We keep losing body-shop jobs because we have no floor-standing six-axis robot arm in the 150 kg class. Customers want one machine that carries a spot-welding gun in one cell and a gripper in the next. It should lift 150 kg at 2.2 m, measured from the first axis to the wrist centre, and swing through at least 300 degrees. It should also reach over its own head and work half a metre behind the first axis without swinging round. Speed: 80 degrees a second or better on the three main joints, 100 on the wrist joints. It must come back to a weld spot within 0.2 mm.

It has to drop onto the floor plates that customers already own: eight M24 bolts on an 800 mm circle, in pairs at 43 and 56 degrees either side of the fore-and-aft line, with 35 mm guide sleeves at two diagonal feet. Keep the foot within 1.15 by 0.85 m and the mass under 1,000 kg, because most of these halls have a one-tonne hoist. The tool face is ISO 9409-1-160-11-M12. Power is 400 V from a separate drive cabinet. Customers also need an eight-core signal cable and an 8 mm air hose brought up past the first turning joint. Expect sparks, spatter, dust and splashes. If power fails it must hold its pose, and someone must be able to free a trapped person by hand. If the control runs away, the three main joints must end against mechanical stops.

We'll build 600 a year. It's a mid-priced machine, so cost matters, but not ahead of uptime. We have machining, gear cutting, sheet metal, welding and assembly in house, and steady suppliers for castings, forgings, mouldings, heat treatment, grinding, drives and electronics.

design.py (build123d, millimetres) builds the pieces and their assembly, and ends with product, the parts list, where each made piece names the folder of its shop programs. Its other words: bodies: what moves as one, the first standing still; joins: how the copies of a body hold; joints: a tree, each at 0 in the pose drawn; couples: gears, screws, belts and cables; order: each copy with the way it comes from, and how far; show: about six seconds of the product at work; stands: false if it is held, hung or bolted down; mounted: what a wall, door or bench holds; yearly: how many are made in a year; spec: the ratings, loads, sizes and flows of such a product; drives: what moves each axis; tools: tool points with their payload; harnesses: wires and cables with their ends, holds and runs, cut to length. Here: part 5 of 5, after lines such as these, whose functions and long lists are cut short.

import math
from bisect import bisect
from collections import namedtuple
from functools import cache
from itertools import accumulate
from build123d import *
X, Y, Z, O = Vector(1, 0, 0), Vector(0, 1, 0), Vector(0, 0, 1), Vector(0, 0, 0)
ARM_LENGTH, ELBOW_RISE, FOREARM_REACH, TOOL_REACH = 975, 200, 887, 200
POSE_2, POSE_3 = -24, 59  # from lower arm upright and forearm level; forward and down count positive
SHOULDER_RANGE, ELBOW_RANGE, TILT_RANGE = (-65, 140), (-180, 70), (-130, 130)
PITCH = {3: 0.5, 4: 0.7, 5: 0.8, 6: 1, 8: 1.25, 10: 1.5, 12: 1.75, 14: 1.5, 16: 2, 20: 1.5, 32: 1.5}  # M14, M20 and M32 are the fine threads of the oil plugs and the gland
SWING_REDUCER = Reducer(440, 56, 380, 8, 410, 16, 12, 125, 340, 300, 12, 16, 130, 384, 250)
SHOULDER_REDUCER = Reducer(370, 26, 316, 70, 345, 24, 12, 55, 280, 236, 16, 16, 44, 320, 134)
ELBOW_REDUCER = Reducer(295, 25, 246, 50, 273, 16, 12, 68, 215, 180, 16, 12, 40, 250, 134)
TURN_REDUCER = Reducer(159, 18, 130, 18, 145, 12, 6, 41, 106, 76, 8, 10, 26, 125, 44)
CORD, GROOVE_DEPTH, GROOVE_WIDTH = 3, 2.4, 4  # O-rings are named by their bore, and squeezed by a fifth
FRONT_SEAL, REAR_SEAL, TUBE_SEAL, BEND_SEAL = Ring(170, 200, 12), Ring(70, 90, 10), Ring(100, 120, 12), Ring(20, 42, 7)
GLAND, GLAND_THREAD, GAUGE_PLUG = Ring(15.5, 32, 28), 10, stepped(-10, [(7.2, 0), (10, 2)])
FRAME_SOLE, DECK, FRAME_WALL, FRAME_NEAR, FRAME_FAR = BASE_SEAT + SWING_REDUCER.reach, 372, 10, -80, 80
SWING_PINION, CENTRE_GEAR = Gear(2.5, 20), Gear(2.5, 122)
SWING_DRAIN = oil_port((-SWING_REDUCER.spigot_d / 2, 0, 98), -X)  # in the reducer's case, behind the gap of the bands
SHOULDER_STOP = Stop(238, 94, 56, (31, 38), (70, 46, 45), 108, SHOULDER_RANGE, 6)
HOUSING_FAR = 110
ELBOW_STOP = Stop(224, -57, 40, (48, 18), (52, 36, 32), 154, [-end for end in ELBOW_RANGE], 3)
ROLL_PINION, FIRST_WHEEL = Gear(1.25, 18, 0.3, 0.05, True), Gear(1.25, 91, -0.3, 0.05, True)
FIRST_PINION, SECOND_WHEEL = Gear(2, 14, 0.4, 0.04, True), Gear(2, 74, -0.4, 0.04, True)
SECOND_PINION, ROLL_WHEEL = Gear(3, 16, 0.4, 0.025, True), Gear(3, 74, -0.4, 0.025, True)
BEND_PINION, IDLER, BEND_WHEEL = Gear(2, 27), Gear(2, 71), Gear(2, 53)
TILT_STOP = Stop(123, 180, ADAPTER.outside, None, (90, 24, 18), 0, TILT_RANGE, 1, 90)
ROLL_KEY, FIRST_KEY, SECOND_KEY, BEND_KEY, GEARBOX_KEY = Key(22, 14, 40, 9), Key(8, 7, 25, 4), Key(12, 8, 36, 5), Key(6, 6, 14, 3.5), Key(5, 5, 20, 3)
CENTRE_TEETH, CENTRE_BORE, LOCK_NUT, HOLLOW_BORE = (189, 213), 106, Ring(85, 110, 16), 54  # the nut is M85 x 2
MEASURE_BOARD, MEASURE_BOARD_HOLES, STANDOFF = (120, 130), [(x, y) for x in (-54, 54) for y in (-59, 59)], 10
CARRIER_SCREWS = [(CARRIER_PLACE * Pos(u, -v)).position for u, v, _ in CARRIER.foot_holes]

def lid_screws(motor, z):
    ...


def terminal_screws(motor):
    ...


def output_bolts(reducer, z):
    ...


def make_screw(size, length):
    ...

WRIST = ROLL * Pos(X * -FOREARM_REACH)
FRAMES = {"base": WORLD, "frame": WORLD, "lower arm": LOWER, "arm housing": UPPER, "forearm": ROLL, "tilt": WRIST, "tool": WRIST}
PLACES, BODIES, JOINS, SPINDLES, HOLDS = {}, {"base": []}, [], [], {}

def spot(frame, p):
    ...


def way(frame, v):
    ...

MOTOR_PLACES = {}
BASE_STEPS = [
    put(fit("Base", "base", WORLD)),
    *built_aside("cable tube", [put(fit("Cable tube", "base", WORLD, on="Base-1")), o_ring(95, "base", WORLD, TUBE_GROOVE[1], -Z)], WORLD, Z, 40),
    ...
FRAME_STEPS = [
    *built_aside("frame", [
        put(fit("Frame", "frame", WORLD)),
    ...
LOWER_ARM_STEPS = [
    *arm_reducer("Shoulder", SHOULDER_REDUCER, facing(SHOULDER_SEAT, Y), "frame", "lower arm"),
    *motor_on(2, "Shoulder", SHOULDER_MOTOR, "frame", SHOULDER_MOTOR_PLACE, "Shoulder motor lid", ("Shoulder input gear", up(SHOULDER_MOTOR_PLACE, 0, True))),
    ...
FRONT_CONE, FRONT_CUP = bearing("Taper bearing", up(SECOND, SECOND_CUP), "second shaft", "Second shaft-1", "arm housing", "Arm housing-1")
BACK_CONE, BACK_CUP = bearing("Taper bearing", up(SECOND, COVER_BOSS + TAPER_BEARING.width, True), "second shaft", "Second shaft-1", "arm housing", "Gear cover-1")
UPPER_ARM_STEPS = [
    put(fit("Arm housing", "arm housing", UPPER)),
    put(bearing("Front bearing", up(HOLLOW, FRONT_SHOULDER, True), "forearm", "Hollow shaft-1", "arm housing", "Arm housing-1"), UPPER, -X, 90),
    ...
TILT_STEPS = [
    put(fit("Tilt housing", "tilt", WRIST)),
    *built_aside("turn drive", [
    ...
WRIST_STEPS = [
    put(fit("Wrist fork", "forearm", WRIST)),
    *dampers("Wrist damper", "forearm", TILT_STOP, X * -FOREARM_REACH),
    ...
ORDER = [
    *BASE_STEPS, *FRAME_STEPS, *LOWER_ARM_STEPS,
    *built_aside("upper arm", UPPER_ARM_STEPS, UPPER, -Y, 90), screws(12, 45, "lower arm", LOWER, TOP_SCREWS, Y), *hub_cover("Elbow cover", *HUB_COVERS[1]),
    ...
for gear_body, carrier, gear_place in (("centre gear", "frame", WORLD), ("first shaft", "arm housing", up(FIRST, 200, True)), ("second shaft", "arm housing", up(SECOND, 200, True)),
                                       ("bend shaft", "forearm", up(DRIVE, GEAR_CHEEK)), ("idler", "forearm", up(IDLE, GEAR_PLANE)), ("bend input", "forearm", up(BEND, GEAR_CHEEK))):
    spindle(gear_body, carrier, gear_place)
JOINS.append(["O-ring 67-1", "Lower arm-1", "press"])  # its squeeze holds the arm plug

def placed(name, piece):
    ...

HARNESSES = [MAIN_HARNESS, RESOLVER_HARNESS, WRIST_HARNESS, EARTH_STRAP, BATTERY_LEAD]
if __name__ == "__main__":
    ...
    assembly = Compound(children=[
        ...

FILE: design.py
        *placed("Screw M10x50", make_screw(10, 50)),  # Screw M10x50
        *placed("Screw M10x70", make_screw(10, 70)),  # Screw M10x70
        *placed("Screw M12x45", make_screw(12, 45)),  # Screw M12x45
        *placed("Screw M12x80", make_screw(12, 80)),  # Screw M12x80
        *placed("Screw M16x35", make_screw(16, 35)),  # Screw M16x35
        *placed("Screw M16x50", make_screw(16, 50)),  # Screw M16x50
        *placed("Screw M16x60", make_screw(16, 60)),  # Screw M16x60
    ])


# ======== The product

ORANGE, ZINC, GROUND, BLACKENED = "#e56d28 paint", "zinc steel", "ground steel", "blackened steel"
IRON, CAST_ALUMINIUM, GEAR_STEEL, MILD_STEEL = "ductile iron", "aluminium A356", "case-hardening steel 16MnCr5", "mild steel S235"
SWING_RATIO, SHOULDER_RATIO, ELBOW_RATIO, BEND_RATIO, TURN_RATIO = 35.6, 266, 219, 81, 121


def made(material, finish, *names, folder=None):
    return {name: {"folder": folder or name.lower().replace(" ", "_"), "material": material, "finish": finish} for name in names}


def bought(what, finish, grams, material="alloy steel 42CrMo4", **more):
    return {name: {"bought": what, "finish": finish, "material": material, "grams": weight, **more} for name, weight in grams.items()}

def thread(size, start, end, male=False, pitch=None):
    return {"male": male, "d": size, "pitch": pitch or PITCH[size], "from": list(start), "to": list(end)}


def tapped(points, size, depth):
    return [thread(size, p, p - Z * depth) for p in points]


def meshes(follower, wheel, gear, driver, mate, mate_gear):
    return {"follows": follower, "drive": driver, "ratio": -mate_gear.teeth / gear.teeth, "between": [wheel, mate]}


def in_unit(follower, driver, ratio, *between):
    return {"follows": follower, "drive": driver, "ratio": ratio, "between": list(between), "unit": True}


def axis_joint(number, on, moves, at, axis, low, high):
    return {"name": f"axis {number}", "type": "hinge", "on": on, "moves": moves, "at": spot(FRAMES[moves], at), "axis": way(FRAMES[moves], axis), "range": [low, high]}


PIECES = {
    **made(IRON, ORANGE, "Base", "Frame", "Lower arm", "Arm housing", "Forearm"),
    **made(IRON, GROUND, "Hollow shaft"),
    **made(CAST_ALUMINIUM, ORANGE, "Gear cover", "Panel cover", "Board box", "Wrist fork", "Tilt housing", "Wrist cover", "Main motor lid", "Wrist motor lid"),
    **made(CAST_ALUMINIUM, "#4b4b45 paint", "Shoulder motor lid", folder="main_motor_lid"),
    **made(CAST_ALUMINIUM, "#4b4b45 paint", "Junction box"),
    **made("aluminium 5052-H32", "#4b4b45 paint", "Junction lid"),
    **made(GEAR_STEEL, GROUND, "Swing pinion", "Roll pinion", "First shaft", "First wheel", "Second shaft", "Second wheel", "Roll wheel", "Bend pinion", "Idler", "Bend wheel"),
    **made("steel C45", BLACKENED, "Idler pin", "Pivot", "Tool disc"),
    **made(IRON, "black paint", "Stop block"),
    **made(MILD_STEEL, BLACKENED, "Stop pin"),
    **made("aluminium 6061-T6", ORANGE, "Motor flange"),
    **made(MILD_STEEL, ZINC, "Cable tube", "Band", "Band post", "Switch bracket", "Arm bracket", "Elbow bracket", "Connector plate", "Bearing keeper", "Cable carrier"),
    **made("aluminium 5052-H32", ORANGE, "Shoulder cover", "Elbow cover", "Hatch", "Tilt plate", "Terminal cover", "Notch cover"),
    **made("acetal (POM)", "#74746a plastic", "Arm plug"),
    **made("acetal (POM)", "black plastic", "Shaft liner", "Liner mouth", "Liner nose"),
    **made("ABS", "black plastic", "Button guard"),
    **{name: {**piece, "flexible": True} for name, piece in made("rubber NBR", "black rubber", "Hatch gasket", "Tilt gasket", "Junction gasket", "Button membrane").items()},
    **made("FR4", "green plastic", "Measurement board", "Brake board"),
    **bought("hollow cycloidal reducer with centre gear, size 320C, 35.6:1, 3136 N m", BLACKENED, {"Swing reducer case": 36000, "Swing reducer hub": 60000, "Swing centre gear": 15000}),
    **bought("cycloidal reducer, size 700, 266:1, 6860 N m", BLACKENED, {"Shoulder reducer case": 19000, "Shoulder reducer output": 47000, "Shoulder input gear": 900}),
    **bought("cycloidal reducer, size 380N, 219:1, 3724 N m", BLACKENED, {"Elbow reducer case": 12500, "Elbow reducer output": 30000, "Elbow input gear": 800}),
    **bought("cycloidal reducer with input shaft, size 100N, 81:1, 1000 N m", BLACKENED, {"Bend reducer case": 3800, "Bend reducer output": 7200, "Bend input shaft": 300}),
    **bought("cycloidal reducer, size 50N, 121:1, 490 N m", BLACKENED, {"Turn reducer case": 2400, "Turn reducer output": 3800, "Turn input gear": 100}),
    **bought("spiral bevel gearbox 1:1 with motor pinion, keyed hollow output 14, greased for life, 30 N m", BLACKENED, {"Angle gearbox case": 2200, "Angle gearbox input": 250, "Angle gearbox output": 100}),
    **bought("AC servo motor 400 V 4.5 kW, 17 N m at stall, 45 N m peak, 3700 rpm", ORANGE, {"Main motor stator": 12500, "Main motor rotor": 4600}),
    **bought("AC servo motor 400 V 6 kW, 31 N m at stall, 66 N m peak, 4000 rpm", "aluminium", {"Shoulder motor stator": 17000, "Shoulder motor rotor": 6800}),
    **bought("AC servo motor 400 V 2.5 kW, 8.5 N m at stall, 22 N m peak, 3300 rpm", "#d9d8cc paint", {"Wrist motor stator": 6200, "Wrist motor rotor": 2300}),
    **bought("AC servo motor 400 V 1.6 kW, 5 N m at stall, 13 N m peak, 4000 rpm", "#d9d8cc paint", {"Turn motor stator": 4200, "Turn motor rotor": 1400}),
    **bought("permanent-magnet power-off brake 24 V 22 W, 48 N m", BLACKENED, {"Main brake magnet": 1900, "Main brake disc": 300}),
    **bought("permanent-magnet power-off brake 24 V 12 W, 11 N m", BLACKENED, {"Wrist brake magnet": 650, "Wrist brake disc": 120}),
    **bought("frameless resolver, size 21, 7 V 4 kHz", "copper", {"Resolver stator": 130, "Resolver rotor": 60}),
    **bought("taper roller bearing 30220, 100 x 180 x 37", GROUND, {"Front bearing inner ring": 2500, "Front bearing outer ring": 1200}, "bearing steel 100Cr6"),
    **bought("taper roller bearing 30218, 90 x 160 x 32.5", GROUND, {"Rear bearing inner ring": 1700, "Rear bearing outer ring": 850}, "bearing steel 100Cr6"),
    **bought("taper roller bearing 32005, 25 x 47 x 15", GROUND, {"Taper bearing inner ring": 72, "Taper bearing outer ring": 38}, "bearing steel 100Cr6"),
    **bought("sealed ball bearing 61914-2RS, 70 x 100 x 16", GROUND, {"Tilt bearing inner ring": 130, "Tilt bearing outer ring": 210}, "bearing steel 100Cr6"),
    **bought("ball bearing 61824, 120 x 150 x 16", GROUND, {"Centre bearing inner ring": 230, "Centre bearing outer ring": 420}, "bearing steel 100Cr6"),
    **{f"Ball bearing {part} ring": {"bought": "BEARING 6204"} for part in ("inner", "outer")},
    **{name: {"bought": "rotary shaft seal %g x %g x %g, type A, FKM" % seal, "material": "rubber FKM", "finish": "black rubber"}
       for name, seal in (("Tube seal", TUBE_SEAL), ("Front seal", FRONT_SEAL), ("Rear seal", REAR_SEAL), ("Bend seal", BEND_SEAL))},
    **{name: {"bought": f"ORING {name.split()[1]}x{CORD}"} for name in PLACES if name.startswith("O-ring")},
    **bought("rubber-covered sealing cap 30 x 8", "black rubber", {"End cap": 7}, "rubber NBR"),
    **bought("rubber grommet for a 40 mm hole, 40 x 32, 10 mm panel", "black rubber", {"Grommet": 11}, "rubber NBR", flexible=True),
    **bought("split sealing grommet for a 28 mm hole, cables to 10 mm, 5 mm panel", "black rubber", {"Box grommet": 8}, "rubber NBR", flexible=True),
    **bought("split sealing grommet for a 28 mm hole, cables to 12 mm, 8 mm panel", "black rubber", {"Pocket grommet": 10}, "rubber NBR", flexible=True),
    **bought("split sealing grommet IP67 for a 24 mm hole, cables of 7.5 to 8.5 mm, 8 mm panel", "black rubber", {"Wrist grommet": 8}, "rubber NBR", flexible=True),
    **bought("rubber sealing plug for a 6 mm hole", "black rubber", {"Gauge plug": 0.6}, "rubber NBR"),
    **bought("cable gland M32 x 1.5, IP68, with strain relief, cables of 13 to 18 mm", "black plastic", {"Cable gland": 30}, "PA6", threads=[thread(GLAND.outside, O, Z * -GLAND_THREAD, True)]),
    **bought("earth bar, 9 screw terminals to 10 mm2", "brass", {"Earth bar": 90}, "brass C360"),
    **bought("shim ring DIN 988, 37 x 47 x 1, steel", "steel", {"Shim": 5.1}, "steel DC01"),
    **bought("supporting ring DIN 988, 90 x 110 x 3.5, spring steel", "steel", {"Preload spacer": 85}),
    **bought("circlip DIN471 20 x 1.2", BLACKENED, {"Circlip": 1.5}),
    **bought("circlip DIN472 47 x 1.75", BLACKENED, {"Bore circlip": 7}),
    **{name: {"bought": "parallel key DIN6885 A %g x %g x %g" % size[:3], "material": "steel C45", "finish": GROUND}
       for name, size in (("Roll key", ROLL_KEY), ("First key", FIRST_KEY), ("Second key", SECOND_KEY), ("Bend key", BEND_KEY), ("Gearbox key", GEARBOX_KEY))},
    **{name: {"bought": f"cushioned loop clamp for a {name.split()[-1]} mm bundle, M6", "material": "zinc steel", "finish": ZINC, "grams": 15} for name in PLACES if name.startswith("Cable clip")},
    **{name: {"bought": "ISO4762 " + name.split()[1], "finish": BLACKENED} for name in PLACES if name.startswith("Screw")},  # class 12.9
    "Nut M6": {"bought": "ISO7040 M6"},
    "Washer M16": {"bought": "ISO7089 M16"},
    **bought("large washer UNI6593 M6, 6.6 x 24 x 2", ZINC, {"Large washer": 7}, MILD_STEEL),
    "Dowel": {"bought": "ISO2338 8x20"},
    **bought("self-locking slotted shaft nut, M85 x 2", BLACKENED, {"Lock nut": 450}, threads=[thread(LOCK_NUT.bore, O, Z * LOCK_NUT.width, pitch=2)]),
    **bought("screw plug DIN908 M20x1.5 with captive seal", ZINC, {"Oil plug": 42}, MILD_STEEL, threads=[thread(20, O, Z * -14, True)]),
    **bought("taper screw plug DIN906 M14x1.5, steel, hexagon socket 7", BLACKENED, {"Taper plug": 9.4}, MILD_STEEL, threads=[thread(14, O, Z * -10, True)]),
    **{name: {"bought": "polyurethane stop damper, 92 Shore A, %g x %g x %g on a steel plate" % stop.damper, "material": "TPE", "finish": "black rubber", "grams": grams}
       for name, stop, grams in (("Damper", SHOULDER_STOP, 230), ("Elbow damper", ELBOW_STOP, 105), ("Wrist damper", TILT_STOP, 80))},
    **bought("heavy-duty bulkhead socket 24 B, modular, 500 V, leading PE contact, 9 crimp contacts of 40 A and 24 of 16 A", "aluminium", {"Power socket": 380}, "aluminium A380"),
    **bought("M23 panel socket, 12 contacts", "nickel", {"Signal socket": 55}, "brass C360", threads=[thread(20, O, Z * -12, True)]),
    **bought("M12 panel socket, 8 contacts", "nickel", {"User socket": 20}, "brass C360", threads=[thread(12, O, Z * -12, True, 1)]),
    **bought("parking socket for an M12 plug, without contacts", "nickel", {"Parking socket": 20}, "brass C360", threads=[thread(12, O, Z * -12, True)]),
    **bought("push-in bulkhead fitting for 8 mm hose", "nickel", {"Air fitting": 25}, "brass C360", threads=[thread(12, O, Z * -12, True, 1)]),
    **bought("blind push-in fitting for 8 mm hose", "nickel", {"Blanking fitting": 28}, "brass C360", threads=[thread(12, O, Z * -12, True)]),
    **bought("panel lock nut M20 x 1.5", "nickel", {"Socket nut M20": 7}, "brass C360", threads=[thread(20, O, Z * 4)]),
    **bought("panel lock nut M12 x 1", "nickel", {"Socket nut M12": 6}, "brass C360", threads=[thread(12, O, Z * 5, pitch=1)]),
    **bought("hexagon standoff M3 x 10", "brass", {"Standoff": 2}, "brass C360", threads=[thread(3, O, Z * STANDOFF)]),
    **bought("twin hose clamp DIN3015-3, 20 mm", "black plastic", {"Hose clamp": 55}, "PP"),
    **bought("lithium backup battery pack 7.2 V, primary, with fuse and lead", "black plastic", {"Battery": 55}, "ABS", threads=tapped([X * -20, X * 20], 3, -6)),
    **bought("board push button 24 V 2 A, normally open", "dark grey plastic", {"Brake button": 2}, "PA6"),
    **bought("hole plug 16 mm", "black plastic", {"Service plug": 2}, "PA6"),
}
for piece, unit in (("Swing reducer hub", SWING_REDUCER), ("Shoulder reducer output", SHOULDER_REDUCER), ("Elbow reducer output", ELBOW_REDUCER), ("Turn reducer output", TURN_REDUCER)):
    PIECES[piece]["threads"] = tapped(output_bolts(unit, unit.reach), unit.output_bolt, 2 * unit.output_bolt)
PIECES["Swing reducer case"]["threads"] = [thread(SWING_DRAIN.d, p, p - SWING_DRAIN.out * SWING_DRAIN.depth) for p in SWING_DRAIN.points]
for unit, _, stator_copy in MOTOR_PLACES.values():
    PIECES[stator_copy.rpartition("-")[0]]["threads"] = tapped(lid_screws(unit, unit.length), 5, 11) + [thread(4, p, p - Y * 9) for p in terminal_screws(unit)]
PIECES["Turn motor stator"]["threads"] += [thread(4, p, p - X * 9) for p in CARRIER_SCREWS]

product = {
    "name": "Six-axis industrial robot, 150 kg at 2.2 m",
    "yearly": 600,
    "pieces": PIECES,
    "bodies": BODIES,
    "joins": JOINS,
    "joints": [axis_joint(1, "base", "frame", Z * FRAME_SOLE, Z, -170, 170),
               axis_joint(2, "frame", "lower arm", Y * FRAME_FAR, -Y, *[end - POSE_2 for end in SHOULDER_RANGE]),
               axis_joint(3, "lower arm", "arm housing", Y * HOUSING_FAR, -Y, *[end - POSE_3 for end in ELBOW_RANGE]),
               axis_joint(4, "arm housing", "forearm", O, -X, -300, 300),
               axis_joint(5, "forearm", "tilt", O, -Y, *TILT_RANGE),
               axis_joint(6, "tilt", "tool", X * -TOOL_REACH, -X, -300, 300),
               *SPINDLES],
    "couples": [in_unit("centre gear", "axis 1", SWING_RATIO, "Swing centre gear-1", "Swing reducer hub-1"),
                meshes("motor 1", "Swing pinion-1", SWING_PINION, "centre gear", "Swing centre gear-1", CENTRE_GEAR),
                in_unit("motor 2", "axis 2", SHOULDER_RATIO, "Shoulder input gear-1", "Shoulder reducer output-1"),
                in_unit("motor 3", "axis 3", -ELBOW_RATIO, "Elbow input gear-1", "Elbow reducer output-1"),
                meshes("second shaft", "Second shaft-1", SECOND_PINION, "axis 4", "Roll wheel-1", ROLL_WHEEL),
                meshes("first shaft", "First shaft-1", FIRST_PINION, "second shaft", "Second wheel-1", SECOND_WHEEL),
                meshes("motor 4", "Roll pinion-1", ROLL_PINION, "first shaft", "First wheel-1", FIRST_WHEEL),
                in_unit("bend input", "axis 5", -BEND_RATIO, "Bend input shaft-1", "Bend reducer output-1"),
                meshes("idler", "Idler-1", IDLER, "bend input", "Bend wheel-1", BEND_WHEEL),
                meshes("bend shaft", "Bend pinion-1", BEND_PINION, "idler", "Idler-1", IDLER),
                in_unit("motor 5", "bend shaft", 1, "Angle gearbox input-1", "Angle gearbox output-1"),
                in_unit("motor 6", "axis 6", -TURN_RATIO, "Turn input gear-1", "Turn reducer output-1")],
    # Rated and peak: the lesser of the reducer's rating and motor torque x ratio x 0.85
    "drives": [{"joint": f"axis {number}", "by": [MOTOR_PLACES[number][2], MOTOR_PLACES[number][2].replace("stator", "rotor")], "rated": rated, "peak": peak, "speed": speed, "brake": True}
               for number, rated, peak, speed in ((1, 3100, 7800, 100), (2, 6860, 14900, 90), (3, 3150, 8300, 90), (4, 885, 2300, 150), (5, 1000, 2500, 120), (6, 490, 1220, 190))],
    "tools": [{"on": "Tool disc-1", "at": spot(WRIST, X * -TOOL_REACH), "payload_kg": 150}],
    "harnesses": HARNESSES,
    "order": ORDER,
    "show": [{"move": {"axis 1": -50, "axis 2": 58, "axis 3": -50, "axis 5": 47}, "seconds": 1.2},
             {"move": {"axis 2": 72, "axis 3": -52, "axis 5": 35, "axis 6": 90}, "seconds": 0.7},
             {"move": {"axis 1": 20, "axis 2": 24, "axis 3": -75, "axis 4": 120, "axis 5": -50}, "seconds": 1.3},
             {"move": {"axis 1": 125, "axis 2": 60, "axis 3": -58, "axis 4": 180, "axis 5": -90, "axis 6": -120}, "seconds": 1.5},
             {"move": {f"axis {number}": 0 for number in range(1, 7)}, "seconds": 1.7}],
    "stands": False,
    "mounted": ["Base-1"],
    "spec": {"grams": 900000, "volts": 400, "watts": 3000, "mates": [["Tool disc-1", "PCD 160"], ["Base-1", "PCD 800"]]},
}
